# Palm-sized RC quadcopter

**Who and why**
- Beginners want a small radio-controlled quadcopter, ready to fly, for the living room and for calm days outdoors.
- They crash often and give up when a crash ends the toy.
- We plan 200,000 a year.

**Size, mass and flight**
- At most 135 mm square over the turning rotors and 32 mm high when standing, to suit our gift box.
- At most 40 g ready to fly.
- 0.12 h (about 7 minutes) of flight on a charge.
- 0.27 N of thrust from each rotor with 3.7 V at its motor.
- With all four flat out on a 3.7 V battery, at least 1.5 times the craft's weight.

**Must work with**
- Our 2.4 GHz handset, out to 50 m.
- Our USB charger: 3.7 V nominal, two-pole plug at 2.0 mm pitch.

**Use**
- Nose and tail told apart by eye in daylight; the craft visible after dark.
- Survives falls from 2 m onto a hard floor.
- The battery stays put in landings of up to 10 g.
- Battery and propellers changed by hand, without tools.
- 0 to 35 °C, dry.
- Electric-toy safety to EN 62115, blocked rotors included.

**Cost**
- Factory cost of 7 US dollars for the aircraft, without handset and charger.

**Who makes it**
- We are a toy maker with our own tool room, die casting, pad printing, stamping, moulding, die cutting and assembly lines. Regular suppliers bring us electronics, springs, foam, turned parts, motors, textiles, batteries and fasteners.

The designer's answer:

## What the box and seven minutes leave

I aim at 32 g, which weighs 0.032 × 9.81 = 0.31 N, or 0.08 N a rotor in hover. At the 40 g limit it is 0.10 N. The other load cases are full throttle (0.27 N a rotor), a fall from 2 m (0.032 × 9.81 × 2 = 0.63 J), a blocked rotor, and a hard landing with the battery in.

Two discs side by side with an 8 mm gap need twice their diameter plus 8 mm, so 135 mm allows 63 mm propellers at most. I take 56 mm on a 64 mm square, which sweeps 120 mm.

| Choice | Taken | Weighed against it | Why that loses |
|---|---|---|---|
| Propeller | 56 mm | 63 mm | Torque at a given speed rises by (63/56)⁵ = 1.8, which takes the same motor past its 2.2 A |
| | | 45 mm | Hover takes about 56/45 = 1.24 times the power, and the flight drops to about 0.10 h |
| Drive | Brushed coreless motor, direct | Brushless | Six switches a motor instead of one: 24 against 4. The cost aim rules it out |
| | | Geared | Adds four gear pairs and their shafts |
| Frame | Two shells screwed together | Circuit board as frame | A board that reaches all four motors is about 71 mm square, 7.8 times the rectangle that mine is cut from |
| Battery's way in | Open tail | Belly hatch | Adds a piece and a catch |

## Motors that double as legs

A 20 mm motor standing on the arm, whose upper face is 14.4 mm above the floor, would put the propeller's top at 41 mm, well over the 32 mm limit. So each motor hangs down through its arm in an open cage, and the cage's foot is the landing leg. The hub's top is then at 27.6 mm, and the blades turn above the 20 mm high canopy.

The motor is a 7 × 20 mm unit with a 1 mm shaft, two bronze bushes, 12,000 rpm/V and 0.55 ohm:

- **Flat out:** 3.7 V − 2.2 A × 0.55 ohm = 2.5 V, so 30,000 rpm and 0.27 N. Torque is about 1.7 mN m, for bursts only.
- **Hover:** 16,000 rpm. Torque is 1.7 × (16/30)² = 0.5 mN m, against 0.8 continuous.
- **All four flat out, without a limit:** at about 1.5 A each, battery and leads (0.15 ohm) lose 0.9 V and the winding 0.8 V. That leaves about 24,000 rpm, and 4 × 0.27 × (24/30)² = 0.69 N, or 2.2 times the weight.
- **At 1.5 times the weight:** 0.118 N a rotor takes 19,800 rpm and 2.2 × 0.118 / 0.27 = 0.96 A, at 19.8 / 12 + 0.96 × 0.55 = 2.2 V. The battery, down to 3.3 V behind its leads, gives 4 × 0.96 × 2.2 / 3.3 = 2.6 A.
- **All four at the controller's limit of 2.8 A:** 0.125 N a rotor takes 20,400 rpm and 2.2 × 0.125 / 0.27 = 1.02 A, at 20.4 / 12 + 1.02 × 0.55 = 2.26 V. The battery, at 3.28 V behind its leads, gives 4 × 1.02 × 2.26 / 3.28 = 2.8 A. That lifts 4 × 0.125 = 0.50 N, or 1.6 times the weight.

The arm hardly feels this. The side walls of its upper half alone (two of 0.9 × 2.9 mm, 2.5 mm³) would see 0.27 N × 32 mm / 2.5 mm³ = 3.5 MPa. Falls decide the arm, so it is a closed box about 6 mm wide and 5 mm deep, with a screw about halfway along it and another at the pod's tip.

## Keeping the can from turning

Nothing on a smooth can resists its own torque, so the upper shell has to grip it. Each motor is pushed up into a slotted sleeve with a 6.90 mm bore. The slot along the arm also parts the sleeve's cap, so the two halves can spring. At an estimated 2 N a finger and a friction of 0.3, four fingers hold 4 × 2 × 0.3 × 3.5 mm = 8 mN m against 1.7 flat out. A blocked rotor asks more: on a full charge, 6.0 A at 0.8 mN m an ampere is 4.8 mN m. Heat and relaxed ABS can take the grip below that, so a drop of glue through each sleeve's slots is to back it up. The model has only the press fit so far. Alone, the glue would have to hold 4.8 / 3.5 = 1.4 N at the can's skin.

The cap takes the thrust and sets the height. The lower shell only steadies the can's other end in a 7.12 mm socket, with 0.2 mm free beneath it.

## A battery that slides in and stays

Steady hover takes about 4 × 0.7 A × 1.7 V / 3.7 V = 1.3 A. With losses, climbs and turns I allow a mean of 2.0 A, and 2.0 A × 0.12 h = 0.24 Ah. A 180 mAh cell would give 0.09 h. The 240 mAh pouch, 30 × 20 × 7.5 mm, is rated 30C, so 7.2 A against the 2.8 A that the controller allows the motors and the 6.0 A of a blocked one.

A pouch must not be squeezed by hard plastic. The bay leaves 0.3 mm each side and 0.7 mm above for swelling. A foam pad under the board does the holding: squeezed from 4.5 to 3.2 mm, it should press with about 4 N. At a friction of 0.5 that holds 2 N, where a 10 g landing asks 0.7 N. Forwards, the cell lands on a bulkhead.

The plug is the only disconnect, which saves a switch.

## One small board, sixteen wires

The board is 30.7 × 21 × 0.8 mm and lies over the cell. Its cut corners face the arms, so the four wires from each arm run straight to their pads. Two screws clamp it, because a loose board would upset the motion sensor. One of its two locating posts is set 1 mm forward, so it goes in one way only. The posts and screws are on the upper shell, and the pad pushes the board towards them.

The aerial is a wire about 30 mm long, close to a quarter wave at 2.4 GHz. The board's own two power leads are clamped in a comb at its tail, which takes the pull of the plug off their solder.

On a full charge of 4.2 V, a blocked motor would draw about 4.2 / (0.55 + 0.15) = 6.0 A. The controller is to stop all four within 0.1 s when one's back EMF is missing. From the same back EMF it is to work out the motors' current, and to throttle all four back together to hold their draw on the battery to 2.8 A. Neither the stop nor this limit is in the model yet, which still allows bursts of 6.9 A.

## Pieces and tools for 200,000 a year

| Piece | Material | Process | What it asks of the shape |
|---|---|---|---|
| Upper shell | Red ABS | Injection moulding | Sleeve slots open upwards |
| Lower shell | Black ABS | Injection moulding | Windows, slots and screw recesses open downwards |
| Propellers, two hands, white and black | PA6 | Injection moulding | Thin, even blades |
| Control board | FR4 | Etched, placed, reflowed | Low parts only underneath |
| Cell pad | Foam | Cut from bevelled strip | One constant section |
| Sticker | PET film | Die cut | Flat outline |

Both shells come from tools without slides, with walls of 0.9 to 1.0 mm and about 1° of draft. ABS takes thread-forming screws and glue. PA6 lets a blade bend in a crash, and its bore, with three flats set round a 0.95 mm circle, grips the 1 mm shaft.

Bought parts are the motors, cell, connector, wires, four 3 mm blue lamps, ten 3.5 mm screws and three 4 mm screws.

## Building and mending it

1. Lay the upper shell on its back. Screw in the board, with its leads in the comb, and stick on the pad.
2. Glue in the lamps and press in the motors. Press the wires into the arms' combs and solder them to the board's open underside.
3. Close the lower shell and drive three body screws and eight arm screws.
4. Put a drop of glue through each sleeve's slots onto the can, then press on the propellers, with each motor backed through its open foot.
5. Apply the sticker, slide in the cell and plug it in.

The owner changes battery and propellers. A new motor means unplugging the cell and pulling off the propeller, then eleven screws, two solder joints and the glue on its can.

## Check against the brief

| Target | Result | Verdict |
|---|---|---|
| 135 mm square, 32 mm high | 120 mm, 27.6 mm | Met |
| 40 g | 32 g: 23.2 g of motors, cell, connector and lamps, and the rest, put at 8.8 g, could weigh 16.8 g | Met |
| 0.12 h | 0.12 h at a mean of 2.0 A, with no margin | To be tested; if it falls short, a longer cell, for which the bay is open behind |
| 0.27 N a rotor | 0.27 N at 30,000 rpm | To be tested |
| 1.5 times the weight | 1.6 calculated at 32 g, with the motors held to 2.8 A; 1.5 is kept up to 34 g | To be tested, and the craft weighed |
| Handset at 50 m | Quarter-wave aerial | To be tested |
| 3.7 V, 2.0 mm plug | 3.7 V cell, two poles at 2.0 mm pitch | Met in these; your charger's make of connector, its half and its polarity are still to be asked |
| Nose and tail in daylight | White propellers in front, black behind | Met at rest; to be tested in flight, where the blades blur |
| Visible after dark | Four lamps, all blue, so they don't show heading | To be tested |
| 2 m falls | 0.63 J | To be tested |
| Battery at 10 g | 2 N against 0.7 N, estimated | To be tested |
| Changes by hand | Battery and propellers pull off without tools; the force and the grip on them are open | To be tested |
| 0 to 35 °C | Sleeve grip is the concern in the heat, and the cell's capacity in the cold | To be tested |
| EN 62115 | Blocked-rotor stop, still to be added | To be tested |
| 7 dollars | Served by brushed direct drive, small board, tools without slides and no switch | Not costed |

Weak spots, all of them open:

- **Sleeve grip:** with a hot can, relaxed ABS and the widest bore allowed, the hold may fall close to the 1.7 mN m of full throttle, and so below the 4.8 of a blocked rotor. This is the first thing to test. A drop of glue through the sleeve's slots, once added, backs up the grip on each can, and has to be broken to change a motor.
- **Connector:** all four flat out on a full charge would draw 6.9 A, which exceeds its rating. With the motors held to 2.8 A and 0.1 A for the board and lamps, it carries 2.9 A, and a blocked rotor can put 6.0 A through it for up to 0.1 s. Its rating on these leads has yet to be checked against both. If it is below 2.7 A, the 2.6 A that 1.5 times the weight takes and 0.1 A for the board and lamps, the craft misses that target and needs a connector with a higher rating, which your charger must take too.
- **Open cages:** they let in dust and fluff. If a test shows that these reach the brushes or bushes, the lower shell needs smaller foot holes and the upper shell smaller shaft holes, since the windows face only the closed side of the can.
- **Tail leads:** they hang in an open loop, partly under a rear rotor, and can snag. The upper shell must get a clip that holds them clear of the blades.

I won't release the model that follows until the connector's rating is confirmed, the craft is costed, and the glue, the blocked-rotor stop, the current limit and the clip are in it.

design.py (build123d, millimetres) builds the pieces and their assembly, and ends with product, the parts list, where each made piece names the folder of its shop programs. Its other words: bodies: what moves as one, the first standing still; joins: how the copies of a body hold; joints: a tree, each at 0 in the pose drawn; holds_by: the pair that keeps a setting, or hand, or load; stops: copies that meet at the end of a range; cables: drawn only; order: each copy with the way it comes from, and how far; show: about six seconds of the product at work; comes_out: pulls right out; yearly: how many are made in a year; spec: the ratings, loads, sizes and flows of such a product; drives: what moves each axis; balances: it walks, flies, swims or balances; tolerances: datums, sizes and fits that matter, by piece. Part 1 of 2:

FILE: design.py
"""Mini quadcopter.

The pieces are drawn level: +x is the nose, +y the left side, and the pods' feet are at z = 0."""

import math
from functools import cache

from build123d import *


# ---------------------------------------------------------------- layout
span = 64.0  # from shaft to shaft
reach = span / math.sqrt(2)
wall, limb_wall, rib = 1.0, 0.9, 0.8
draft = 1.0
belly_z, chine_z, keel_z, seam_z, lid_z = 2.0, 8.0, 9.2, 11.5, 14.4
crown_z = 20.0
floor_z = belly_z + wall

# ---------------------------------------------------------------- arm and pod: x runs outward from the motor's axis
limb_stations = (-3.0, -5.5, -8.0, -11.0, -14.0)
limb_root = 13.0 - reach
# height, outer tip, half width at the motor, half widths at the stations
cage_rows = [
    (0.0, 4.2, 3.7, 2.2, 0.8, 0.7, 0.7, 0.7),
    (0.8, 5.0, 4.3, 3.0, 1.1, 0.9, 0.8, 0.8),
    (4.0, 5.7, 4.7, 3.7, 1.8, 1.2, 1.0, 0.9),
    (7.0, 6.7, 5.2, 4.2, 2.6, 1.6, 1.2, 1.0),
    (keel_z, 8.1, 5.8, 4.8, 3.5, 2.4, 1.6, 1.3),
    (10.1, 8.6, 6.0, 5.1, 3.9, 3.0, 2.4, 2.3),
    (10.8, 8.9, 6.1, 5.3, 4.1, 3.3, 2.9, 2.8),
    (seam_z, 9.1, 6.2, 5.4, 4.2, 3.4, 3.05, 3.0),
    (lid_z, 9.5, 6.5, 5.7, 4.5, 3.7, 3.35, 3.3),  # runs on past the seam, where it is trimmed
]
lid_rows = [
    cage_rows[-2],
    (12.4, 9.0, 6.1, 5.3, 4.1, 3.3, 2.95, 2.9),
    (13.5, 8.6, 5.7, 4.9, 3.7, 3.0, 2.65, 2.6),
    (lid_z, 7.8, 5.0, 4.2, 2.9, 2.2, 1.75, 1.7),
]
cage_room_z = 4.0
spine = [(-4.1, -1.0), (-4.7, 1.5), (-5.7, 4.2), (-7.5, 7.0), (-10.2, 8.8), (-14.0, keel_z)]
collar_r, collar_half, collar_z = 17.8, 3.2, 8.9
dimple_x, dimple_d, dimple_deep = -23.2, 1.0, 0.2
foot_hole_d, wire_slot, wire_slot_x = 5.4, 1.4, -4.9
funnel_w, funnel_x, funnel_z = 3.4, -4.3, 2.4  # leads the motor's wires into their slot as the shells close
lintel_z = 9.8
inner_window, outer_window = (-5.1, 2.1), (3.6, 3.2)  # the corner of each three-sided window
mid_window, mid_sill_z, mid_sill_r = (-2.6, 1.6), 4.4, 4.6
inner_sill, outer_sill = ((-5.0, 5.9), (-7.3, 8.3)), (4.4, 3.8, 6.8)
sleeve_d, sleeve_cap, sleeve_hole_d = 8.7, 0.8, 3.0
sleeve_grip_l, sleeve_grip_limits = 2.0, [-0.11, 0.01]
sleeve_slots = (2.6, 1.8)  # along the arm and across it
# a comb each side of the arm's screw pinches the motor's two wires under the lamp's two, and keeps all four inside the lid
keeper_offset, keeper_slot, keeper_z, keeper_lead = 4.0, 1.0, 13.1, 0.3

# ---------------------------------------------------------------- fuselage: half outlines from nose to tail
belly = [(15.9, 0), (15.8, 4), (15.4, 7.6), (14.3, 9.4), (11.2, 10.6), (7.5, 11.1), (3, 11.5), (-2.5, 11.5), (-7.5, 11.3), (-12.7, 10.8), (-17, 8.1), (-22, 5.3), (-26.2, 2.9), (-28.0, 0)]
chine = [(17.2, 0), (17.1, 4.4), (16.7, 8.0), (15.1, 10.2), (12.1, 12.1), (8.3, 13.7), (3, 15.3), (-2.5, 14.8), (-7.7, 13.4), (-12.9, 11.9), (-17.4, 8.9), (-22.4, 6.1), (-26.8, 3.5), (-28.8, 0)]
tub_rows = [(belly_z, 0.0), (2.5, 0.32), (3.6, 0.65), (5.5, 0.91), (chine_z, 1.0), (seam_z, 1.06)]  # height, share of the way from belly to chine
chin_root = [(17.8, 0), (17.7, 2.2), (17.5, 4.4), (16.9, 6.2), (15.0, 7.2), (12.5, 6), (11.5, 0)]
chin = [(23.8, 0), (22.8, 2.6), (21.6, 5.0), (18.8, 7.0), (15.6, 9.0), (12.0, 7), (11.0, 0)]
chin_rows = [(4.2, 0.0), (5.2, 0.42), (6.6, 0.82), (chine_z, 1.0)]
canopy_rows = [  # above the seam
    (chine_z, [*chin[:4], (15.4, 9.9), *chine[4:10], (-17, 9.2), (-21.5, 6.0), (-25, 3.0), (-26, 0)]),
    (seam_z, [(21.2, 0), (20.4, 2.3), (19.0, 4.4), (17.1, 6.6), (14.8, 9.4), (11.9, 11.8), (8.1, 13.0), (3, 13.3), (-2.5, 13.5), (-7.6, 13.1), (-12.7, 11.7), (-16.8, 9.0), (-21.2, 5.8), (-24.6, 2.8), (-25.6, 0)]),
    (15.5, [(17.2, 0), (16.9, 2.0), (15.9, 3.9), (14.3, 5.9), (12.3, 7.9), (10.3, 10.2), (7.1, 11.8), (2.5, 12.1), (-2.5, 12.1), (-7.1, 11.7), (-11.5, 10.3), (-15.4, 7.9), (-18.8, 5.0), (-21.6, 2.4), (-22.5, 0)]),
    (18.3, [(12.2, 0), (11.9, 1.4), (11.3, 2.8), (10.3, 4.1), (9.0, 5.4), (7.1, 6.5), (4.7, 7.3), (1.5, 7.8), (-2.2, 7.9), (-5.5, 7.5), (-8.6, 6.5), (-11.5, 5.1), (-14.0, 3.3), (-15.8, 1.6), (-16.4, 0)]),
    (crown_z, [(5.6, 0), (5.4, 0.6), (5.1, 1.1), (4.5, 1.7), (3.8, 2.2), (2.8, 2.6), (1.7, 2.9), (0.2, 3.1), (-1.5, 3.1), (-3.0, 3.0), (-4.4, 2.6), (-5.7, 2.0), (-6.8, 1.3), (-7.6, 0.6), (-7.8, 0)]),
]
# the seam dips to the chine at the cheeks and round the nose: its ends at the chine and at the arms
cheek_dip = ((-6.0, 6.2), (-7.8, 8.6))
nose_dip, nose_dip_x = (8.4, 10.0), 12.4

# half outlines of the belly's slots
wide_slot_y = 10.5  # the two wide ones form the bay's sides
rear_slot = [(-15.9, 0), (-14.0, 3.8), (-12.5, 6.0), (-11.5, wide_slot_y), (-8.1, wide_slot_y), (-8.8, 5.9), (-12.1, 2.6), (-11.8, 0)]
front_slot = [(5.1, 0), (6.3, 6.0), (8.4, wide_slot_y), (11.8, wide_slot_y), (9.8, 6.4), (9.3, 2.8), (10.1, 0)]
bottle_slot = [(-10.7, 0), (-10.2, 1.0), (-5.8, 1.0), (-1.8, 2.7), (3.3, 2.7)]
side_slot = [(-10.1, 3.4), (-9.6, 4.1), (-5.6, 4.1), (-1.2, 7.5), (5.1, 7.5), (5.1, 5.2), (-1.4, 5.2), (-5.2, 2.7), (-9.6, 2.7)]
slot_r = 0.4
sticker_size, sticker_x, sticker_turn = (10.4, 5.6, 0.1), -19.6, 62

# ---------------------------------------------------------------- cell and bay: a 752030 pouch; the bay is open behind and takes longer ones
cell_size, cell_r, cell_front = (30.0, 20.0, 7.5), 1.8, 12.0
cell_head, cell_head_step = 2.5, 0.2  # its taped end, with the protection circuit
bay_play, bay_swell = 0.3, 0.7  # each side, and over the cell: the shell never squeezes the pouch
bay_half, bay_top = cell_size[1] / 2 + bay_play, floor_z + cell_size[2] + bay_swell
bay_mouth_x, bay_wall_x, bay_flare = -10.0, -14.2, (4.0, 2.8)
# A foam pad under the board holds the cell on the floor: 4.5 high, squeezed to 3.2, it presses with about 4 N, and with 3 N on a cell of 7.0
foam_size, foam_ramp, foam_x = (13.0, 10.0, 4.5), (4.5, 2.1), -0.3
guide_ribs_x = (-6.4, 5.0)
# the cell's nose lands flat on a bulkhead, which two ribs back
bulkhead_half, bulkhead_z, stop_ribs_y, stop_rib_z = 8.0, 10.0, 5.0, 7.0
# half outlines of two straps over the cell, which are moulded through the two wide slots
rear_strap = [(-14.4, 0), (-14.0, 2.4), (-11.5, 6.0), (-10.7, 10), (-10.7, 13), (-9.1, 13), (-9.1, 10), (-9.8, 5.9), (-12.5, 2.4), (-12.8, 0)]
front_strap = [(6.8, 0), (7.3, 6), (9.3, 10), (9.3, 13), (10.9, 13), (10.9, 10), (9.0, 6), (8.8, 2.6), (9.7, 0)]
strap_top, strap_half = bay_top + limb_wall, bay_half + 1.1
strap_ramp = (0.7, 0.45)  # leads the cell under the rear strap

# ---------------------------------------------------------------- screws: thread-forming, 1.2 mm, pan head
screw_d, head_d, head_h = 1.2, 2.3, 1.0
short_screw, long_screw = 3.5, 4.0  # 2.7 and 3.1 of thread in the boss
pilot_d, clear_d, pilot_spare = 0.9, 1.4, 0.5
recess_d, well_d, boss_d, spigot_d, spigot_play = 2.6, 2.8, 2.8, 2.4, 0.2
limb_screws = [(-18.3, 0), (7.0, 0)]
keepers = [limb_screws[0][0] + way * keeper_offset for way in (1, -1)]
limb_seat_z, limb_pad_z, limb_socket_l = 9.9, 10.7, 0.4
body_screws = [(19.5, 0), (-2.0, 12.6), (-2.0, -12.6)]
body_seat_z, body_pad_z = 6.5, 7.4

# ---------------------------------------------------------------- control board
board_z, board_t = 13.7, 0.8
board_size, board_corner, board_tail = (29.0, 21.0), 6.3, 1.7
board_screws = [(8.3, 0), (-8.3, 0)]
board_posts = [(1.0, 8.2), (0, -8.2)]  # one is set forward, so the board goes in one way only
post_d, post_hole_d, board_pilot_l = 1.4, 1.6, 4.4
# Solder pads under each corner, open to the iron with the board screwed in: how far each lies beside the arm's axis, toward the nose or tail
pad_r, pad_size = 11.4, (1.8, 1.2)
pad_offsets = {"lamp minus": -1.6, "motor minus": 0.2, "motor plus": 2.0, "lamp plus": 3.8}
power_pad, aerial_pad = (-12.8, 1.5), (12.9, 0)
# The board's tail shuts a comb in the canopy: its screws clamp the two power leads there, which takes the pull off their solder
comb_x, comb_grip, comb_gap = -15.4, 0.2, 0.1
notch_at, notch_turn, notch_size = (-22.7, 3.4), 143, (7.0, 5.0, 2.3)  # the leads leave the canopy here, above the cell's way

# ---------------------------------------------------------------- bought units
motor_d, motor_l, shaft_d, shaft_out = 7.0, 20.0, 1.0, 5.0  # 0720 coreless motor
ledge_z, ledge_play = 0.8, 0.2  # the can is pressed up to the sleeve's cap; the ledge under it is clear
motor_z, motor_grip, motor_play = ledge_z + ledge_play, 0.1, 0.12
motor_top = motor_z + motor_l
can_t, cap_l, cap_rim, tube_d, tube_z = 0.5, 2.4, 0.5, 2.4, 5.4
bush_d, bush_l, bush_play = 1.9, 1.6, 0.04
magnet_d, magnet_z, magnet_l = 4.0, 5.8, 12.4
cup_d, cup_t, cup_z, cup_l = 5.7, 0.7, 3.8, 14.6
plate_t, commutator_d, brush_t, end_float = 1.0, 1.5, 0.1, 0.05
cap_marks, cap_mark_d = [(0.5, 1.5), (0.5, -1.5)], 0.7
# a 3 mm LED stands in each pod's lid with its dome out at the top; its flange is the stop, and is glued to the boss
lamp_d, lamp_l, lamp_flange, lamp_pitch, lamp_leg, lamp_legs = 3.0, 5.3, (3.8, 1.0), 2.54, 0.5, 2.0
lamp_x, lamp_z, lamp_seat_d, lamp_boss_d = -6.6, 11.1, 3.1, 5.0
plug_size, shroud_size, socket_tail = (5.6, 3.7, 9.4), (7.0, 4.9, 6.2), 4.8  # two poles at 2.0 pitch, Molex 51005 and 51006
plug_pitch, plug_in = 2.0, 5.2
contact_pin, contact_grip = 0.5, 0.04
motor_wire_d, lamp_wire_d, aerial_d, lead_d = 0.55, 0.4, 0.5, 1.2
lead_z = board_z + board_t + (lead_d - comb_grip) / 2

# ---------------------------------------------------------------- propeller: z = 0 is the hub's underside
prop_d, prop_pitch, hub_d, hub_h = 56.0, 27.0, 3.3, 5.4
prop_z = motor_top + sleeve_cap + 0.4
bore_d, bore_flats = 1.06, 0.95  # three flats in a clear bore grip the 1 mm shaft
bore_l = motor_top + shaft_out - prop_z  # the shaft bottoms before the hub can reach the sleeve
blade_z, blade_steepest, camber_r = 2.9, 30, 24.0
# radius, width seen from above, thickness
blade_rows = [(0.9, 2.2, 1.0), (2.5, 3.7, 0.9), (6, 5.8, 0.8), (10, 7.2, 0.8), (15, 7.9, 0.8), (20, 7.4, 0.8), (24, 5.9, 0.8), (26.6, 3.8, 0.7), (27.7, 1.9, 0.6), (prop_d / 2, 0.7, 0.5)]

BASE = (Align.CENTER, Align.CENTER, Align.MIN)
slope = math.tan(math.radians(draft))
pods = PolarLocations(reach, 4, 45).locations  # front left, rear left, rear right, front right


# ================================================================ lofted skins
def eased(rows, count=14):
    """Rows at even steps, on curves that pass through the given ones and never overshoot them."""
    steps = [math.hypot(b[0] - a[0], max(abs(v - u) for u, v in zip(a[1:], b[1:]))) for a, b in zip(rows, rows[1:])]
    rates = [[(v - u) / h for u, v in zip(a, b)] for a, b, h in zip(rows, rows[1:], steps)]
    slopes = [rates[0], *([2 * p * q / (p + q) if p * q > 0 else 0 for p, q in zip(a, b)] for a, b in zip(rates, rates[1:])), rates[-1]]
    out = []
    for i in range(count):
        s, k = i * sum(steps) / (count - 1), 0
        while k < len(steps) - 1 and s > steps[k]:
            s, k = s - steps[k], k + 1
        t, h = s / steps[k], steps[k]
        out.append([(1 + 2 * t) * (1 - t) ** 2 * a + t * (1 - t) ** 2 * h * p + t * t * (3 - 2 * t) * b + t * t * (t - 1) * h * q
                    for a, b, p, q in zip(rows[k], rows[k + 1], slopes[k], slopes[k + 1])])
    return out


def levels(rows, count=14):
    """(height, half outline) at even steps."""
    return [(r[0], list(zip(r[1::2], r[2::2]))) for r in eased([(z, *(v for p in half for v in p)) for z, half in rows], count)]


def between(low, high, shares):
    """Half outlines that lie a share of the way from low to high."""
    return [(z, [(a + f * (c - a), b + f * (d - b)) for (a, b), (c, d) in zip(low, high)]) for z, f in shares]


def limb_outlines(rows):
    return [(z, [(tip, 0), (0.86 * tip, 0.39 * wide), (0.50 * tip, 0.81 * wide), (0.5, wide), *zip(limb_stations, halves)]) for z, tip, wide, *halves in rows]


def hollowed(rows, thick, z0, z1, narrowest=0.0):
    """The half outlines of the room behind a wall, from z0 to z1: as far as a ball of the wall's thickness leaves it free."""
    fine, out = levels(rows, 160), []

    def outline(z):
        k = min(max(sum(level < z for level, _ in fine), 1), len(fine) - 1)
        (za, low), (zb, high) = fine[k - 1], fine[k]
        return between(low, high, [(z, (z - za) / (zb - za))])[0][1]

    for n in range(16):
        z = z0 + (z1 - z0) * n / 15
        ball = [(outline(z + thick * math.sin(k / 20)), thick * math.cos(k / 20)) for k in range(-31, 32)]
        half, inner = outline(z), []
        for i, (x, y) in enumerate(half):
            before = half[i - 1] if i else (half[1][0], -half[1][1])
            after = half[i + 1] if i + 1 < len(half) else (x - 1, y) if y else (before[0], -before[1])
            nx, ny, _ = Vector(after[1] - before[1], before[0] - after[0]).normalized()
            px, py = min(((near[i][0] - nx * step, near[i][1] - ny * step) for near, step in ball), key=lambda p: p[0] * nx + p[1] * ny)
            inner.append((px, max(py, narrowest + (z - z0) * slope) if y else 0))
        out.append((z, inner))
    return out


def paces(stack):
    """Spline parameters that all sections of one loft share."""
    half, run = stack[len(stack) // 2][1][::-1], [0.0]
    for a, b in zip(half, half[1:]):
        run.append(run[-1] + math.dist(a, b))
    return run + [2 * run[-1] - s for s in run[-2::-1]]


def round_trip(z, half):
    return [(x, -y, z) for x, y in half[:0:-1]] + [(x, y, z) for x, y in half]


def hull(rows):
    """A body through level, closed outlines."""
    stack = levels(rows)
    with BuildPart() as body:
        loft([Face(Wire([Edge.make_spline(round_trip(*level)[:-1], periodic=True, parameters=paces(stack))])) for level in stack])
    return body.part


def limb(rows, root):
    """A pod that flows into a straight arm, which ends at root."""
    stack, faces = levels(rows, 24), []
    for z, half in stack:
        points, arm = round_trip(z, half), half[-1][1]
        pod = Edge.make_spline(points, [(1, 0, 0), (-1, 0, 0)], parameters=paces(stack), scale=False)
        faces.append(Face(Wire([pod, *Wire.make_polygon([points[-1], (root, arm, z), (root, -arm, z), points[0]], close=False).edges()])))
    with BuildPart() as body:
        loft(faces)
    return body.part


def under_spine(lift=0.0):
    """What lies under the arm and the pod's inboard spine, or under a line so much further in."""
    ways = [Vector(b[0] - a[0], b[1] - a[1]).normalized() for a, b in zip([spine[0], *spine], spine[1:])] + [Vector(-1, 0)]
    line = [(x + lift * way.Y, z - lift * way.X) for (x, z), way in zip(spine, ways)]
    with BuildPart() as cut:
        with BuildSketch(Plane.XZ):
            with BuildLine():
                Spline(line, tangents=[ways[0], ways[-1]])
                Polyline(line[-1], (-reach, line[-1][1]), (-reach, line[0][1]), line[0])
            make_face()
        extrude(amount=8, both=True)
    return cut.part


def drafted(d, z0, z1):
    """A post or a hole that is d across at z0 and widens toward z1."""
    return Solid.make_cone(d / 2, d / 2 + abs(z1 - z0) * slope, abs(z1 - z0), Plane((0, 0, z0), z_dir=(0, 0, z1 - z0)))


def both_sides(half):
    return half + [(x, -y) for x, y in half[::-1] if y]


@cache
def over_seam():
    """All that lies on the upper shell's side of the seam."""
    (rear_low, front_low), (rear_high, front_high) = cheek_dip
    with BuildPart() as side:
        with Locations((0, 0, seam_z)):
            Box(3 * span, 3 * span, span, align=BASE)
        for way in (1, -1):
            with BuildSketch(Plane.XZ.offset(way * (bay_half + 0.5))):
                Polygon((rear_low, chine_z), (front_low, chine_z), (front_high, seam_z), (rear_high, seam_z), align=None)
            extrude(amount=way * span / 6)
        with BuildSketch(Plane.YZ.offset(nose_dip_x)):
            Polygon((-nose_dip[0], chine_z), (nose_dip[0], chine_z), (nose_dip[1], seam_z), (-nose_dip[1], seam_z), align=None)
        extrude(amount=span / 4)
    return side.part


# ================================================================ lower shell
@cache
def lower_skin():
    """Belly, chin, arms and pods as one solid."""
    with BuildPart() as cage:
        add(limb(limb_outlines(cage_rows), limb_root))
        split(bisect_by=Plane.XY.offset(seam_z), keep=Keep.BOTTOM)
        add(under_spine(), mode=Mode.SUBTRACT)
        with BuildSketch(Plane.YZ.offset(collar_r - reach)) as collar:
            with Locations((0, seam_z)):
                Trapezoid(2 * collar_half, seam_z - collar_z, 76, rotation=180, align=(Align.CENTER, Align.MIN))
            fillet(collar.vertices().group_by(Axis.Y)[0], 1.6)
        extrude(amount=limb_root + reach + 1 - collar_r)
    with BuildPart() as skin:
        add(hull(between(belly, chine, tub_rows)))
        add(hull(between(chin_root, chin, chin_rows)))
        with Locations(pods):
            add(cage.part)
    return skin.part


@cache
def bay_mouth():
    """Where the cell slides in, over the tongue and between the rear arms."""
    top = seam_z + 0.2
    half = bay_half + (top - floor_z) * slope
    with BuildPart() as mouth:
        with BuildSketch(Plane.XY.offset(top)):
            Polygon(*both_sides([(bay_mouth_x, half), (bay_wall_x, half), (bay_wall_x - bay_flare[0], half + bay_flare[1]), (-span / 2, half + bay_flare[1])]), align=None)
        extrude(amount=floor_z - top, taper=draft)
    return mouth.part


@cache
def strap_walls():
    """The straps stand as walls across the bay; the wide slots open them."""
    with BuildPart() as walls:
        with BuildSketch(Plane.XY.offset(belly_z)):
            for half in (rear_strap, front_strap):
                Polygon(*both_sides(half)[::-1], align=None)
        extrude(amount=strap_top - belly_z, taper=draft * 0.6)
    return walls.part


@cache
def bay_frame():
    """What rises past the seam: the straps' tops and the bulkhead."""
    with BuildPart() as frame:
        add(strap_walls())
        with Locations((0, 0, bay_top - wall)):
            Box(span, 2 * strap_half, 3 * wall, align=BASE, mode=Mode.INTERSECT)
        with BuildSketch(Plane.XY.offset(floor_z - wall / 2)):
            with Locations((cell_front, 0)):
                RectangleRounded(wall, 2 * bulkhead_half, slot_r, align=(Align.MIN, Align.CENTER))
        extrude(amount=bulkhead_z - floor_z + wall / 2, taper=draft / 2)
    return frame.part


@cache
def wide_slots():
    """They reach up to the straps, and form the ramp under the rear one's edge."""
    run, rise = strap_ramp
    with BuildPart() as slots:
        for half, top in ((rear_slot, bay_top + rise), (front_slot, bay_top)):
            for z in (belly_z, top):
                with BuildSketch(Plane.XY.offset(z)) as slot:
                    Polygon(*both_sides(half)[::-1], align=None)
                    if z > belly_z:
                        offset(amount=(belly_z - z) * slope, kind=Kind.INTERSECTION)
                    fillet(slot.vertices(), slot_r)
            loft(ruled=True)
        edge = rear_strap[:len(rear_strap) // 2]
        for z, ahead in ((bay_top, run + 0.2), (bay_top + rise, 0.2)):
            with BuildSketch(Plane.XY.offset(z)):
                Polygon(*both_sides([*((x + ahead, y) for x, y in edge), (0, edge[-1][1])])[::-1], align=None)
        loft(ruled=True, mode=Mode.SUBTRACT)
    return slots.part


@cache
def lower_room():
    """The inside of the lower shell, with its wells, pads and ribs left standing."""
    top = seam_z + 0.2
    with BuildPart() as cage:
        add(limb(hollowed(limb_outlines(cage_rows), wall, cage_room_z, lid_z - wall, wire_slot / 2 - 0.1), limb_root - 1))
        split(bisect_by=Plane.XY.offset(top), keep=Keep.BOTTOM)
        add(under_spine(limb_wall), mode=Mode.SUBTRACT)
        # socket for the motor's end cap, with a lead-in: it keeps the motor from rocking in its sleeve
        with BuildSketch(Plane.XZ):
            r = (motor_d + motor_play) / 2
            Polygon((0, ledge_z), (r, ledge_z), (r, cage_room_z - 0.6), (r + 0.1, cage_room_z + 0.1), (0, cage_room_z + 0.1), align=None)
        revolve(axis=Axis.Z)
        with BuildSketch(Plane.YZ.offset(funnel_x)):
            Polygon(*[(y, z) for z, y in both_sides([(funnel_z, wire_slot / 2 - 0.1), (cage_room_z + 0.1, funnel_w / 2)])], align=None)
        extrude(amount=-funnel_x / 2)
        # the windows' sills
        with BuildPart():
            add(drafted(2 * mid_sill_r, mid_sill_z, top))
            with BuildSketch(Plane.XY.offset(top)):
                with Locations((sum(mid_window) / 2, 0)):
                    Rectangle(mid_window[1] - mid_window[0] + 0.1, 14)
            extrude(amount=mid_sill_z - top, taper=draft, mode=Mode.INTERSECT)
        with BuildSketch(Plane.XZ):
            Polygon(*inner_sill[::-1], (inner_sill[0][0] + 0.3, top), (inner_sill[1][0] - 0.1, top), align=None)
        extrude(amount=inner_window[1] + 0.02, both=True)
        with BuildSketch(Plane.XY.offset(top)):
            with Locations((outer_sill[0], 0)):
                Rectangle(1.4, 2 * outer_sill[1], align=(Align.MAX, Align.CENTER))
        extrude(amount=outer_sill[2] - top, taper=draft)
        # wells and pads under the screws
        with Locations(limb_screws[1]):
            add(drafted(recess_d + 2 * rib, limb_pad_z, 0), mode=Mode.SUBTRACT)
        with Locations((*limb_screws[0], limb_pad_z + limb_socket_l)):
            Box(recess_d + 2 * rib, 6, 2.4, align=(Align.CENTER, Align.CENTER, Align.MAX), mode=Mode.SUBTRACT)
        # sockets for the upper shell's spigots, which key the two halves of the arm together
        with Locations([(x, y, limb_pad_z) for x, y in limb_screws]):
            Cylinder((spigot_d + spigot_play) / 2, top - limb_pad_z, align=BASE)
    with BuildPart() as room:
        add(hull(hollowed(between(belly, chine, tub_rows), wall, floor_z, top)))
        add(hull(hollowed(between(chin_root, chin, chin_rows), wall, chin_rows[0][0] + wall, chine_z + 0.2)))
        with Locations(pods):
            add(cage.part)
        add(bay_mouth())
        # wells of the body screws, each with a socket for the upper shell's spigot
        with BuildPart(mode=Mode.SUBTRACT):
            with Locations(body_screws):
                add(drafted(well_d + 2 * rib, chine_z, belly_z))
            with Locations([(x, y, body_pad_z) for x, y in body_screws]):
                Cylinder((spigot_d + spigot_play) / 2, 2, align=BASE, mode=Mode.SUBTRACT)
        add(strap_walls(), mode=Mode.SUBTRACT)
        # ribs that guide the cell's sides, and ribs that back the bulkhead
        with BuildSketch(Plane.XY.offset(belly_z)):
            with Locations([(x, side * (bay_half + 3)) for x in guide_ribs_x for side in (1, -1)]):
                RectangleRounded(rib + 0.2, 6, 0.4)
        extrude(amount=stop_rib_z - belly_z, taper=draft / 2, mode=Mode.SUBTRACT)
        with BuildSketch(Plane.XY.offset(belly_z)):
            with Locations([(cell_front + wall / 2, side * stop_ribs_y) for side in (1, -1)]):
                Rectangle(4.5, rib + 0.1, align=(Align.MIN, Align.CENTER))
        extrude(amount=stop_rib_z - belly_z, taper=draft / 2, mode=Mode.SUBTRACT)
    return room.part


@cache
def lower_openings():
    """Slots, windows, screw recesses and foot holes: all are open from below."""
    with BuildPart() as cage:
        with BuildSketch(Plane.XY.offset(-1)):
            for side in (1, -1):
                spread = (lintel_z + 1) * slope
                with Locations((inner_window[0] + spread, side * (inner_window[1] - spread))):
                    Rectangle(4.8, 5, align=(Align.MAX, Align.MIN if side > 0 else Align.MAX))
                with Locations((outer_window[0] - spread, side * (outer_window[1] - spread))):
                    Rectangle(4, 4, align=(Align.MIN, Align.MIN if side > 0 else Align.MAX))
            with Locations((sum(mid_window) / 2, 0)):
                Rectangle(mid_window[1] - mid_window[0] + 2 * spread, 15)
        extrude(amount=lintel_z + 1, taper=draft)
        with BuildPart(mode=Mode.SUBTRACT):
            add(drafted(2 * (mid_sill_r - (mid_sill_z + 1.5) * slope - 0.02), -1.5, seam_z))
        with BuildSketch(Plane.XY.offset(-1)):
            Circle(foot_hole_d / 2)
        extrude(amount=ledge_z + 1)
        with BuildSketch(Plane.XY.offset(-1)):
            with Locations((wire_slot_x - 0.1, 0)):
                Rectangle(3, wire_slot + 0.1, align=(Align.MIN, Align.CENTER))
        extrude(amount=cage_room_z + 1.6, taper=draft)
        with Locations(limb_screws):
            add(drafted(recess_d, limb_seat_z, -1))
            add(drafted(clear_d, limb_pad_z, limb_seat_z))
        with Locations((dimple_x, 0, keel_z + dimple_deep)):
            Cylinder(dimple_d / 2, 1, align=(Align.CENTER, Align.CENTER, Align.MAX))
    with BuildPart() as openings:
        add(wide_slots())
        with BuildSketch(Plane.XY.offset(belly_z)) as slots:
            for outline in (both_sides(bottle_slot)[::-1], side_slot[::-1], [(x, -y) for x, y in side_slot]):
                Polygon(*outline, align=None)
            fillet(slots.vertices(), slot_r)
        extrude(amount=wall)
        with Locations(body_screws):
            add(drafted(well_d, body_seat_z, 0))
            add(drafted(clear_d, body_pad_z, body_seat_z))
        with Locations(pods):
            add(cage.part)
    return openings.part


def make_lower_shell():
    with BuildPart() as shell:
        add(lower_skin())
        add(lower_room(), mode=Mode.SUBTRACT)
        add(over_seam(), mode=Mode.SUBTRACT)
        add(bay_frame())
        add(lower_openings(), mode=Mode.SUBTRACT)
    return shell.part


# ================================================================ upper shell
@cache
def upper_skin():
    """Canopy, lids and motor sleeves as one solid."""
    with BuildPart() as lid:
        add(limb(limb_outlines(lid_rows), limb_root - 1))
        with BuildPart() as sleeve:
            with Locations((0, 0, lid_z - 0.5)):
                Cone(sleeve_d / 2, sleeve_d / 2 - 0.08, motor_top + sleeve_cap - lid_z + 0.5, align=BASE)
            fillet(sleeve.edges().sort_by(Axis.Z)[-1], 0.45)
    with BuildPart() as skin:
        add(hull(canopy_rows))
        with Locations(pods):
            add(lid.part)
    return skin.part


@cache
def motor_seat():
    """The sleeve's bore: a lead-in, a drafted length, and a straight band that grips the can."""
    r, roof = (motor_d - motor_grip) / 2, lid_z - limb_wall
    with BuildPart() as seat:
        with BuildSketch(Plane.XZ):
            Polygon((0, roof - 0.5), (r + 0.3, roof - 0.5), (r + 0.3, roof), (r + 0.09, roof + 0.5), (r, motor_top - sleeve_grip_l), (r, motor_top), (0, motor_top), align=None)
        revolve(axis=Axis.Z)
    return seat.part


@cache
def lead_notch():
    """The power leads' way through the canopy's rim."""
    with BuildPart() as notch:
        with BuildSketch(Plane.XY.offset(seam_z - 0.2)):
            with Locations(notch_at):
                Rectangle(*notch_size[:2], rotation=notch_turn)
        extrude(amount=notch_size[2] + 0.2, taper=5 * draft)
        fillet(notch.faces().sort_by(Axis.Z)[-1].edges().sort_by(SortBy.LENGTH)[-2:], rib)
    return notch.part


@cache
def upper_room():
    """The inside of the upper shell, with its bosses, seats and ribs left standing."""
    roof = lid_z - limb_wall
    with BuildPart() as lid:
        add(limb(hollowed(limb_outlines(lid_rows), limb_wall, seam_z - 0.2, roof), limb_root - 2))
        add(motor_seat())
        with Locations([(x, y, limb_pad_z) for x, y in limb_screws]):
            Cylinder(spigot_d / 2, lid_z - limb_pad_z, align=BASE, mode=Mode.SUBTRACT)
        with Locations((*limb_screws[1], seam_z - 0.5)):
            Box(3, spigot_d, 3, align=(Align.MIN, Align.CENTER, Align.MIN), mode=Mode.SUBTRACT)
        # the lamp's boss, tied to both walls
        with BuildSketch(Plane.XY.offset(lid_z)):
            with Locations((lamp_x, 0)):
                Circle(lamp_boss_d / 2)
                Rectangle(lamp_boss_d / 2, 10)
        extrude(amount=lamp_z + lamp_flange[1] - lid_z, taper=draft, mode=Mode.SUBTRACT)
        # the wires' combs
        for x in keepers:
            with BuildSketch(Plane.YZ.offset(x)):
                half = keeper_slot / 2
                tooth = [(keeper_z, half - 0.02), (seam_z + keeper_lead, half), (seam_z, half + keeper_lead), (seam_z, 4), (lid_z, 4)]
                Polygon(*[(y, z) for z, y in both_sides(tooth)], align=None)
            extrude(amount=wall / 2, both=True, mode=Mode.SUBTRACT)
    with BuildPart() as room:
        add(hull(hollowed(canopy_rows, wall, chine_z - 0.2, crown_z - wall)))
        with Locations(pods):
            add(lid.part)
        add(lead_notch())
        with BuildPart(mode=Mode.SUBTRACT):
            # the chin's boss is tied to the nose by a rib; the side bosses are joined to the wall
            with Locations(body_screws[0]):
                add(drafted(boss_d, chine_z, lid_z))
            with BuildSketch(Plane.XY.offset(crown_z)):
                with Locations(body_screws[0]):
                    Rectangle(5, rib + 0.3, align=(Align.MIN, Align.CENTER))
                with Locations([(x, y + math.copysign(2.5, y)) for x, y in body_screws[1:]]):
                    SlotCenterToCenter(5, boss_d + 0.4, rotation=90)
            extrude(amount=chine_z - crown_z, taper=draft)
            # the board's bosses, and two posts that locate it
            with Locations(board_screws):
                add(drafted(boss_d, board_z + board_t, crown_z))
            with Locations(board_posts):
                add(drafted(spigot_d, board_z + board_t, crown_z))
        # the comb for the power leads
        with BuildPart(mode=Mode.SUBTRACT):
            with BuildSketch(Plane.XY.offset(crown_z)):
                with Locations((comb_x, 0)):
                    Rectangle(rib + 0.3, 2 * (power_pad[1] + lead_d / 2 + wall))
            extrude(amount=board_z + board_t + comb_gap - crown_z, taper=draft)
            with BuildSketch(Plane.YZ.offset(comb_x)) as slots:
                with Locations([(side * power_pad[1], board_z + board_t + lead_d - comb_grip) for side in (1, -1)]):
                    Trapezoid(lead_d + 0.2, lead_d, 85, align=(Align.CENTER, Align.MAX))
                fillet(slots.vertices().group_by(Axis.Y)[-1], 0.3)
            extrude(amount=rib, both=True, mode=Mode.SUBTRACT)
    return room.part


@cache
def spigots():
    """The ends of the bosses, which reach into the lower shell, and the pins of the board's posts."""
    with BuildPart() as ends:
        with Locations([(x, y, body_pad_z) for x, y in body_screws]):
            Cylinder(spigot_d / 2, chine_z - body_pad_z + 0.2, align=BASE)
        with Locations(pods):
            with Locations([(x, y, limb_pad_z) for x, y in limb_screws]):
                Cylinder(spigot_d / 2, seam_z - limb_pad_z, align=BASE)
        with Locations(board_posts):
            add(drafted(post_d, board_z - 0.3, board_z + board_t + 0.2))
    return ends.part


@cache
def pilots():
    """Blind holes for the screws."""
    with BuildPart() as holes:
        for spots, seat_z, deep in ((body_screws, body_seat_z, long_screw + pilot_spare), (board_screws, board_z, board_pilot_l)):
            with Locations(spots):
                add(drafted(pilot_d - deep * slope, seat_z + deep, seat_z))
        with Locations(pods):
            with Locations([(x, y, limb_seat_z) for x, y in limb_screws]):
                Cylinder(pilot_d / 2, short_screw + pilot_spare, align=BASE)
    return holes.part


@cache
def upper_openings():
    """The four slots and the shaft's hole of each sleeve, and the lamp's seat: all are open from above."""
    top = motor_top + sleeve_cap + 0.5
    with BuildPart() as cuts:
        with BuildSketch(Plane.XY.offset(top)):
            Rectangle(sleeve_slots[1] + 0.2, sleeve_d + 1)
        extrude(amount=lid_z - top, taper=draft)
        Cylinder(motor_d / 2 - 0.2, top, align=BASE, mode=Mode.SUBTRACT)
        with BuildSketch(Plane.XY.offset(top)):
            Rectangle(sleeve_d + 1, sleeve_slots[0] + 0.2)
        extrude(amount=lid_z - top, taper=draft)
        add(motor_seat(), mode=Mode.SUBTRACT)
        add(drafted(sleeve_hole_d, motor_top, top))
        with Locations((lamp_x, 0)):
            add(drafted(lamp_seat_d, lamp_z + lamp_flange[1], lid_z + wall))
    with BuildPart() as openings:
        with Locations(pods):
            add(cuts.part)
    return openings.part


def make_upper_shell():
    with BuildPart() as shell:
        add(upper_skin())
        add(over_seam(), mode=Mode.INTERSECT)
        add(upper_room(), mode=Mode.SUBTRACT)
        add(upper_openings(), mode=Mode.SUBTRACT)
        add(spigots())
        add(pilots(), mode=Mode.SUBTRACT)
    return shell.part


# ================================================================ propellers
def camber(r, y, hand):
    """Height of the blade's middle surface; hand 1 turns anticlockwise seen from above."""
    angle = min(math.atan2(prop_pitch, 2 * math.pi * r), math.radians(blade_steepest))
    return blade_z + hand * y * math.tan(angle) - y * y / (2 * camber_r)


def prop_bore():
    with BuildPart() as bore:
        with BuildSketch():
            Circle(bore_d / 2)
            RegularPolygon(bore_flats / 2, 3, major_radius=False, mode=Mode.INTERSECT)
        extrude(amount=bore_l)
        Cone(bore_flats / 2 + 0.25, bore_flats / 2 - 0.05, 0.4, align=BASE)  # lead-in
    return bore.part


def propeller(hand):
    sections = []
    for r, width, thick in eased(blade_rows, 24):
        points = []
        for k in range(16):
            turn = 2 * math.pi * k / 16
            y, fullness = width / 2 * math.sin(turn), math.copysign(abs(math.cos(turn)) ** 0.55, math.cos(turn))
            points.append((r, y, camber(r, y, hand) - thick / 2 * fullness * (1 + 0.15 * hand * math.sin(turn))))
        sections.append(Face(Wire([Edge.make_spline(points, periodic=True, parameters=list(range(17)))])))
    with BuildPart() as blade:
        loft(sections)
    with BuildPart() as prop:
        with BuildSketch(Plane.XZ):
            with BuildLine():
                r = hub_d / 2
                Polyline((r, hub_h - r + 0.3), (r, 1.8), (r - 0.1, 0), (0, 0), (0, hub_h))
                RadiusArc((0, hub_h), (r, hub_h - r + 0.3), r + 0.05)
            make_face()
        revolve(axis=Axis.Z)
        with PolarLocations(0, 2):
            add(blade.part)
        add(prop_bore(), mode=Mode.SUBTRACT)
    return prop.part


def make_anticlockwise_propeller():
    return propeller(1)


def make_clockwise_propeller():
    return propeller(-1)


# ================================================================ board, pad and sticker
def board_outline():
    x, y = board_size[0] / 2, board_size[1] / 2
    return both_sides([(x, y - board_corner), (x - board_corner, y), (board_corner - x, y), (-x - board_tail, y - board_corner - board_tail)])


def wire_pad(sx, sy, name):
    """The middle of a solder pad in the board's corner toward (sx, sy)."""
    return sx * (pad_r + pad_offsets[name]) / math.sqrt(2), sy * (pad_r - pad_offsets[name]) / math.sqrt(2)


def make_control_board():
    with BuildPart() as board:
        with BuildSketch():
            Polygon(*board_outline(), align=None)
            with Locations(board_screws):
                Circle(clear_d / 2, mode=Mode.SUBTRACT)
            with Locations(board_posts):
                Circle(post_hole_d / 2, mode=Mode.SUBTRACT)
        extrude(amount=board_t)
    return board.part


def foam_outline():
    """Seen from the side, hanging from y = 0. Its ramp faces the tail, so that the cell squeezes it little by little."""
    x, high, (run, rise) = foam_size[0] / 2, foam_size[2], foam_ramp
    return [(x, 0), (-x, 0), (-x, rise - high), (run - x, -high), (x, -high)]


def make_cell_pad():
    with BuildPart() as pad:
        with BuildSketch():
            Polygon(*foam_outline(), align=None)
        extrude(amount=foam_size[1] / 2, both=True)
    return pad.part


def make_sticker():
    with BuildPart() as sticker:
        with BuildSketch():
            Ellipse(sticker_size[0] / 2, sticker_size[1] / 2)
        extrude(amount=sticker_size[2])
    return sticker.part


# ================================================================ bought motor: z = 0 is the back of its end cap
def ring(outer, inner, z0, z1):
    with BuildPart() as part:
        with BuildSketch(Plane.XY.offset(z0)):
            Circle(outer / 2)
            Circle(inner / 2, mode=Mode.SUBTRACT)
        extrude(amount=z1 - z0)
    return part.part


def make_motor_can():
    with BuildPart() as can:
        with Locations((0, 0, cap_rim)):
            Cylinder(motor_d / 2, motor_l - cap_rim, align=BASE)
        chamfer(can.edges().sort_by(Axis.Z)[-1], 0.2)
        add(ring(motor_d - 2 * can_t, tube_d, 0, motor_l - 0.5), mode=Mode.SUBTRACT)
        Cylinder(tube_d / 2, tube_z, align=BASE, mode=Mode.SUBTRACT)
        Cylinder(bush_d / 2, motor_l, align=BASE, mode=Mode.SUBTRACT)
    return can.part


def make_motor_end_cap():
    with BuildPart() as cap:
        Cylinder(motor_d / 2, cap_rim, align=BASE)
        chamfer(cap.edges().sort_by(Axis.Z)[0], 0.25)
        Cylinder(motor_d / 2 - can_t, cap_l, align=BASE)
        with Locations((0, 0, 2 * cap_rim)):
            Cylinder(motor_d / 2 - can_t - 0.6, cap_l, align=BASE, mode=Mode.SUBTRACT)
        with Locations(cap_marks):
            Cylinder(cap_mark_d / 2, 0.2, align=BASE, mode=Mode.SUBTRACT)
    return cap.part


def make_motor_brush():
    with BuildPart() as brush:
        with BuildSketch(Plane.XY.offset(cap_l - 0.9)):
            with Locations((-0.6, commutator_d / 2)):
                Rectangle(motor_d / 2, brush_t, align=(Align.MIN, Align.MIN))
            Circle(motor_d / 2 - can_t - 0.6, mode=Mode.INTERSECT)
        extrude(amount=0.6)
    return brush.part


def make_motor_magnet():
    return ring(magnet_d, tube_d, magnet_z, magnet_z + magnet_l)


def make_motor_bush():
    return ring(bush_d, shaft_d + bush_play, 0, bush_l)


def make_motor_shaft():
    """Shaft, commutator and the plate that carries the winding."""
    with BuildPart() as shaft:
        with Locations((0, 0, 2 * cap_rim)):
            Cylinder(shaft_d / 2, motor_l + shaft_out - 2 * cap_rim, align=BASE)
        chamfer(shaft.edges().sort_by(Axis.Z)[-1], 0.1)
        with Locations((0, 0, 2 * cap_rim + 0.3)):
            Cylinder(commutator_d / 2, tube_z - end_float - 2 * cap_rim - 0.3, align=BASE)
        with Locations((0, 0, cup_z)):
            Cylinder(cup_d / 2 - cup_t, plate_t, align=BASE)
    return shaft.part


def make_motor_winding():
    return ring(cup_d, cup_d - 2 * cup_t, cup_z, cup_z + cup_l)


# ================================================================ other bought parts
def make_cell():
    with BuildPart() as cell:
        Box(cell_size[0] - cell_head, *cell_size[1:], align=(Align.MAX, Align.CENTER, Align.MIN))
        fillet(cell.edges().filter_by(Axis.X), cell_r)
        fillet(cell.faces().sort_by(Axis.X)[-1].edges(), 0.8)
        with BuildSketch(Plane.YZ.offset(cell_head - cell_size[0])):
            with Locations((0, cell_size[2] / 2)):
                RectangleRounded(cell_size[1] - 2 * cell_head_step, cell_size[2] - 2 * cell_head_step, cell_r - cell_head_step)
        extrude(amount=-cell_head)
        fillet(cell.faces().sort_by(Axis.X)[0].edges(), 0.8)
    return cell.part


def make_lamp():
    """z = 0 is the back of its flange; its legs are bent toward the arm."""
    with BuildPart() as lamp:
        Cylinder(lamp_flange[0] / 2, lamp_flange[1], align=BASE)
        Cylinder(lamp_d / 2, lamp_l - lamp_d / 2, align=BASE)
        with Locations((0, 0, lamp_l - lamp_d / 2)):
            Sphere(lamp_d / 2, arc_size1=0, align=BASE)
        with GridLocations(0, lamp_pitch, 1, 2):
            Box(lamp_leg, lamp_leg, lamp_leg, align=(Align.CENTER, Align.CENTER, Align.MAX))
            with Locations((lamp_leg / 2, 0, -lamp_leg)):
                Box(lamp_legs + lamp_leg / 2, lamp_leg, lamp_leg, align=(Align.MAX, Align.CENTER, Align.CENTER))
    return lamp.part


def make_plug():
    """On the cell's lead; z = 0 is its mating face."""
    with BuildPart() as plug:
        Box(*plug_size, align=(Align.CENTER, Align.CENTER, Align.MAX))
        chamfer(plug.edges().filter_by(Axis.Z).group_by(Axis.Y)[-1], 0.5)  # the key
        with GridLocations(plug_pitch, 0, 2, 1):
            Box(contact_pin - contact_grip, contact_pin - contact_grip, 2 * plug_in - 1, mode=Mode.SUBTRACT)
    return plug.part


def make_socket():
    """On the board's lead; z = 0 is the floor of its shroud."""
    with BuildPart() as socket:
        with Locations((0, 0, -plug_in)):
            Box(*shroud_size, align=BASE)
        fillet(socket.edges().filter_by(Axis.Z), 0.4)
        Box(*plug_size[:2], shroud_size[2] - plug_in + socket_tail, align=BASE)
        with BuildSketch() as mouth:
            Rectangle(*plug_size[:2])
            chamfer(mouth.vertices().group_by(Axis.Y)[-1], 0.5)
        extrude(amount=-plug_in, mode=Mode.SUBTRACT)
        with GridLocations(plug_pitch, 0, 2, 1):
            Box(contact_pin, contact_pin, plug_in - 1.5, align=(Align.CENTER, Align.CENTER, Align.MAX))
    return socket.part


def screw(length):
    """z = 0 is the face under its head."""
    with BuildPart() as part:
        with BuildSketch(Plane.XZ) as half:
            Polygon((0, -length), (0.1, -length), (screw_d / 2, 0.8 * screw_d - length), (screw_d / 2, 0), (head_d / 2, 0), (head_d / 2, head_h), (0, head_h), align=None)
            fillet(half.vertices().group_by(Axis.Y)[-1].sort_by(Axis.X)[-1], 0.45)
        revolve(axis=Axis.Z)
        with BuildSketch(Plane.XY.offset(head_h)):
            Rectangle(1.3, 0.3)
            Rectangle(0.3, 1.3)
        extrude(amount=-0.6, mode=Mode.SUBTRACT)
    return part.part


def make_short_screw():
    return screw(short_screw)


def make_long_screw():
    return screw(long_screw)


# ================================================================ places
axes = ["front left", "rear left", "rear right", "front right"]
blade_angles = [0.5, 164, 77, -1]
lean, stand_z = 15.5, 34.8
craft = Pos(0, 0, stand_z) * Rot(lean - 90, 0, 0)
above, below, behind = list(craft.z_axis.direction), list(-craft.z_axis.direction), [-1, 0, 0]  # the craft's own sides
corners = [craft * pod for pod in pods]
motors = [corner * Pos(0, 0, motor_z) for corner in corners]
props = [craft * Location((*tuple(pod.position)[:2], prop_z), angle) for pod, angle in zip(pods, blade_angles)]
upside_down = Rot(180, 0, 0)
connector = Pos(-44.8, 12.9, 15.3) * Rot(0, 0, 7) * Rot(-90, 0, 0) * Rot(0, 0, -128)


def cable(d, finish, points, first, last, place=craft):
    """A cable on the frame that leaves along first, runs smoothly through the points, and arrives along last."""
    p = [Vector(q) for q in points]
    ways = [Vector(first), *((b - a) / (b - a).length ** 2 + (c - b) / (c - b).length ** 2 for a, b, c in zip(p, p[1:], p[2:])), Vector(last)]
    spots = [((place * Pos(q)).position, (place * Pos(q + way.normalized())).position) for q, way in zip(p, ways)]
    return {"d": d, "finish": finish, "through": [["frame", [round(v, 3) for v in a], [round(v, 3) for v in b - a]] for a, b in spots]}


def arm_wires(pod, motor_colours):
    """The motor's two wires and the lamp's two, plus and minus: through the combs, past the arm's screw, and onto their own pads."""
    wires, screw_x = [], limb_screws[0][0]
    sx, sy = (math.copysign(1, v) for v in tuple(pod.position)[:2])
    lamp_level = keeper_z - lamp_wire_d / 2 - 0.05
    motor_level = lamp_level - (lamp_wire_d + motor_wire_d) / 2

    def along_arm(name, d, level):
        pad = (pod.inverse() * Pos(wire_pad(sx, sy, name))).position
        side = -sx * sy if name.endswith("plus") else sx * sy  # plus runs on the arm's nose or tail side
        y, on_pad = side * min(d / 2, keeper_slot / 4), board_z - d / 2
        return side, [(keepers[0] + wall, y, level), (keepers[0] - wall / 2, y, level), (screw_x, side * (spigot_d / 2 + 0.4), level), (keepers[1] + wall / 2, y, level), (keepers[1] - wall, y, level),
                      (collar_r - reach - 2, y + pad.Y / 5, level + 0.2), (pad.X + pad_size[0] / 2, pad.Y, on_pad), (pad.X, pad.Y, on_pad)]

    for pole, motor_colour, lamp_colour in zip(("plus", "minus"), motor_colours, ("red", "black")):
        side, arm = along_arm(f"motor {pole}", motor_wire_d, motor_level)
        y, under = side * motor_wire_d / 2, motor_z - motor_wire_d / 2
        wires.append(cable(motor_wire_d, f"{motor_colour} plastic", [
            (1.6, y, under), (-0.8, y, 0.5), (-2.6, y, 0.35), (-3.9, y, 1.05), (-4.35, y, 2.4), (-4.4, y, 3.8), (-4.9, y, 5.5), (-6.5, y, 7.9), (-9.7, y, 10.5), *arm],
            (-1, 0, -0.1), (-1, 0, 0), craft * pod))
        side, arm = along_arm(f"lamp {pole}", lamp_wire_d, lamp_level)
        wires.append(cable(lamp_wire_d, f"{lamp_colour} plastic", [
            (lamp_x - lamp_legs, side * lamp_pitch / 2, lamp_z - lamp_leg), (-11.0, side * 1.0, 11.7), *arm], (-1, 0, 0.2), (-1, 0, 0), craft * pod))
    return wires


def on_connector(pole, z):
    return (connector * Pos(pole * plug_pitch / 2, 0, z)).position

cell_tail = cell_front - cell_size[0]
plug_back, socket_back = -plug_size[2], shroud_size[2] - plug_in + socket_tail
along_connector = on_connector(0, 1) - on_connector(0, 0)
clamped = [[(x, side * power_pad[1], lead_z) for x in (comb_x - rib, power_pad[0])] for side in (-1, 1)]
power_leads = [
    cable(lead_d, "black rubber", [(cell_tail, -8.2, 6.0), (-24.9, -10.8, 7.3), (-29.5, -12.6, 9.0), (-34.9, -12.0, 11.0), (-40.0, -9.0, 13.0), (-42.5, -3.6, 14.2), on_connector(-1, plug_back)], (-1, -0.4, 0.1), along_connector),
    cable(lead_d, "red rubber", [(cell_tail, -8.4, 8.2), (-25.5, -11.4, 9.5), (-31.5, -11.7, 11.4), (-36.9, -9.9, 13.4), (-41.4, -6.2, 15.1), (-43.7, -1.2, 16.0), on_connector(1, plug_back)], (-1, -0.6, 0.1), along_connector),
    # the board's leads and the socket stay above the cell's way in and out
    cable(lead_d, "black rubber", [on_connector(-1, socket_back), (-42.6, 20.6, 13.7), (-38.0, 18.3, 12.6), (-34.4, 13.6, 12.5), (-31.4, 8.6, 12.6), (-27.6, 5.4, 12.6), (-23.2, 2.6, 12.7),
                                   (-19.6, -0.5, 13.9), *clamped[0]], along_connector, (1, 0, 0)),
    cable(lead_d, "red rubber", [on_connector(1, socket_back), (-44.6, 22.7, 15.5), (-39.0, 20.9, 14.2), (-33.4, 14.6, 13.2), (-29.7, 9.9, 12.8), (-26.0, 6.8, 12.7), (-22.2, 4.1, 12.8),
                                 (-19.2, 2.1, 13.9), *clamped[1]], along_connector, (1, 0, 0)),
]
# a quarter wave at 2.4 GHz, 31 mm, laid back under the canopy
aerial = cable(aerial_d, "white plastic", [(*aerial_pad, board_z + board_t), (11.7, 1.4, 16.1), (8.6, 3.1, 16.7), (0, 4.0, 17.3), (-9.0, 3.8, 16.8), (-14.2, 4.0, 15.7)], (-0.2, 0.4, 1), (-1, 0, -0.25))

if __name__ == "__main__":
    clockwise, anticlockwise = make_clockwise_propeller(), make_anticlockwise_propeller()
    can, end_cap, brush, magnet = make_motor_can(), make_motor_end_cap(), make_motor_brush(), make_motor_magnet()
    bush, shaft, winding, lamp = make_motor_bush(), make_motor_shaft(), make_motor_winding(), make_lamp()
    short, long = make_short_screw(), make_long_screw()
    assembly = Compound(children=[
        craft * make_lower_shell(),  # Lower shell-1
        craft * make_upper_shell(),  # Upper shell-1
        props[0] * clockwise,  # White clockwise propeller-1
        props[1] * anticlockwise,  # Black anticlockwise propeller-1
        props[2] * clockwise,  # Black clockwise propeller-1
        props[3] * anticlockwise,  # White anticlockwise propeller-1
        craft * Pos(0, 0, board_z) * make_control_board(),  # Control board-1
        craft * Pos(cell_front, 0, floor_z) * make_cell(),  # Cell-1
        craft * connector * make_plug(),  # Plug-1
        craft * connector * make_socket(),  # Socket-1
        craft * Location((sticker_x, 0, belly_z - sticker_size[2]), sticker_turn) * make_sticker(),  # Sticker-1
        craft * Pos(foam_x, 0, board_z) * Rot(90, 0, 0) * make_cell_pad(),  # Cell pad-1
        *[motor * can for motor in motors],  # Motor can
        *[motor * end_cap for motor in motors],  # Motor end cap
        *[motor * Rot(0, 0, turn) * brush for motor in motors for turn in (0, 180)],  # Motor brush
        *[motor * magnet for motor in motors],  # Motor magnet
        *[motor * Pos(0, 0, z) * bush for motor in motors for z in (tube_z, motor_l - bush_l)],  # Motor bush
        *[motor * shaft for motor in motors],  # Motor shaft
        *[motor * winding for motor in motors],  # Motor winding
        *[corner * Pos(lamp_x, 0, lamp_z) * lamp for corner in corners],  # Lamp
        *[corner * Pos(x, y, limb_seat_z) * upside_down * short for corner in corners for x, y in limb_screws],  # Arm screw
        *[craft * Pos(x, y, body_seat_z) * upside_down * long for x, y in body_screws],  # Body screw
        *[craft * Pos(x, y, board_z) * upside_down * short for x, y in board_screws],  # Board screw
    ])

propellers = ["White clockwise propeller-1", "Black anticlockwise propeller-1", "Black clockwise propeller-1", "White anticlockwise propeller-1"]
hands = [-1, 1, -1, 1]  # 1 turns anticlockwise seen from above
MOTOR = "coreless brushed DC motor 0720, 3.7 V 2.2 A, 12000 rpm/V, magnet N42H"
CONNECTOR = "two-pole wire-to-wire connector, 2.0 mm pitch, Molex 51005 / 51006 type"


def motor_copies(n):
    return [*(f"Motor {part}-{n}" for part in ("can", "end cap", "magnet", "shaft", "winding")), *(f"Motor {part}-{k}" for part in ("brush", "bush") for k in (2 * n - 1, 2 * n))]


def tapping(length, finish):
    return {"bought": f"TAPPING {screw_d:g}x{length:g}", "finish": finish}


def flown(*steps):
    """Each step is its seconds, and the turns of the four rotors in it."""
    return [{"move": {name: hands[k] * 360 * sum(step[1][k] for step in steps[:n + 1]) for k, name in enumerate(axes)}, "seconds": seconds, "steady": True} for n, (seconds, _) in enumerate(steps)]


product = {
    "name": "Mini quadcopter",
    "yearly": 200000,
    "pieces": {
        "Lower shell": {"folder": "lower_shell", "material": "ABS", "finish": "black plastic"},
        "Upper shell": {"folder": "upper_shell", "material": "ABS", "finish": "#b81c22 plastic"},
        "White clockwise propeller": {"folder": "clockwise_propeller", "material": "PA6", "finish": "#e4e4f4 plastic"},
        "Black clockwise propeller": {"folder": "clockwise_propeller", "material": "PA6", "finish": "black plastic"},
        "White anticlockwise propeller": {"folder": "anticlockwise_propeller", "material": "PA6", "finish": "#e4e4f4 plastic"},
        "Black anticlockwise propeller": {"folder": "anticlockwise_propeller", "material": "PA6", "finish": "black plastic"},
        "Control board": {"folder": "control_board", "material": "FR4", "finish": "green plastic"},
        "Sticker": {"folder": "sticker", "material": "PET", "finish": "white plastic"},
        "Cell pad": {"folder": "cell_pad", "material": "foam", "finish": "black rubber"},
        "Cell": {"bought": "LiPo pouch cell 752030, 3.7 V 240 mAh 30C, with protection circuit and lead", "material": "aluminium", "finish": "#8c8f9c plastic", "grams": 7.2},  # a laminate pouch
        "Plug": {"bought": f"plug of a {CONNECTOR}", "material": "PA6", "finish": "#ececf0 plastic", "grams": 0.2},
        "Socket": {"bought": f"socket of a {CONNECTOR}", "material": "PA6", "finish": "#ececf0 plastic", "grams": 0.25},
        "Motor can": {"bought": MOTOR, "material": "steel", "finish": "nickel", "grams": 1.85},
        "Motor end cap": {"bought": MOTOR, "material": "PA6", "finish": "#dfe3e6 plastic", "grams": 0.08},
        "Motor brush": {"bought": MOTOR, "material": "phosphor bronze", "finish": "phosphor bronze", "grams": 0.0015},
        "Motor magnet": {"bought": MOTOR, "material": "neodymium", "finish": "nickel", "grams": 0.75},
        "Motor bush": {"bought": MOTOR, "material": "sintered bronze", "finish": "brass", "grams": 0.025},
        "Motor shaft": {"bought": MOTOR, "material": "steel", "finish": "stainless steel", "grams": 0.2},
        "Motor winding": {"bought": MOTOR, "material": "copper", "finish": "copper", "grams": 0.85},
        "Lamp": {"bought": "blue LED 3 mm, diffused, 3.0 V 20 mA", "material": "epoxy", "finish": "clear", "grams": 0.1},
        "Arm screw": tapping(short_screw, "nickel"),
        "Board screw": tapping(short_screw, "nickel"),
        "Body screw": tapping(long_screw, "blackened steel"),
    },
    # only the sleeve's grip keeps a can from turning, so its bore is gauged to the tight side
    "tolerances": {"Upper shell": {"features": [{"at": [*tuple(pod.position)[:2], motor_top - sleeve_grip_l / 2], "d": motor_d - motor_grip, "size": sleeve_grip_limits} for pod in pods]}},
    "bodies": {"frame": ["Lower shell-1"], "cell": ["Cell-1"], **{f"{name} rotor": [f"Motor shaft-{n}", f"Motor winding-{n}", prop] for n, (name, prop) in enumerate(zip(axes, propellers), 1)}},
    "joins": [
        *([f"Motor can-{n}", "Upper shell-1", "press"] for n in range(1, 5)),
        *([prop, f"Motor shaft-{n}", "press"] for n, prop in enumerate(propellers, 1)),
        *([f"Lamp-{n}", "Upper shell-1", "glue"] for n in range(1, 5)),
        ["Cell pad-1", "Control board-1", "glue"],  # self-adhesive
        ["Plug-1", "Socket-1", "press"],  # their sprung contacts grip, and they are parted by hand
        ["Sticker-1", "Lower shell-1", "glue"],  # self-adhesive
    ],
    "joints": [
        *({"name": name, "type": "hinge", "on": "frame", "moves": f"{name} rotor", "at": list(prop.position), "axis": above} for name, prop in zip(axes, props)),
        # unplugged, the cell is drawn out at the tail by hand, against the pad's friction
        {"name": "cell", "type": "slide", "on": "frame", "moves": "cell", "at": list((craft * Pos(0, 0, floor_z)).position), "axis": behind, "range": [0, cell_front - belly[-1][0]],
         "comes_out": True, "holds_by": ["Cell pad-1", "Cell-1"]},
    ],
    "stops": [{"joint": "cell", "at": 0, "between": ["Cell-1", "Lower shell-1"]}],
    # 0.8 mN m an ampere, no gearing: 0.7 A hovering at 16,000 rpm, 2.2 A at 30,000 rpm with 3.7 V on its leads
    "drives": [{"joint": name, "by": [f"Motor can-{n}", f"Motor shaft-{n}"], "rated": 0.0008, "peak": 0.0017, "speed": 30000 * 6, "brake": False} for n, name in enumerate(axes, 1)],
    "balances": True,
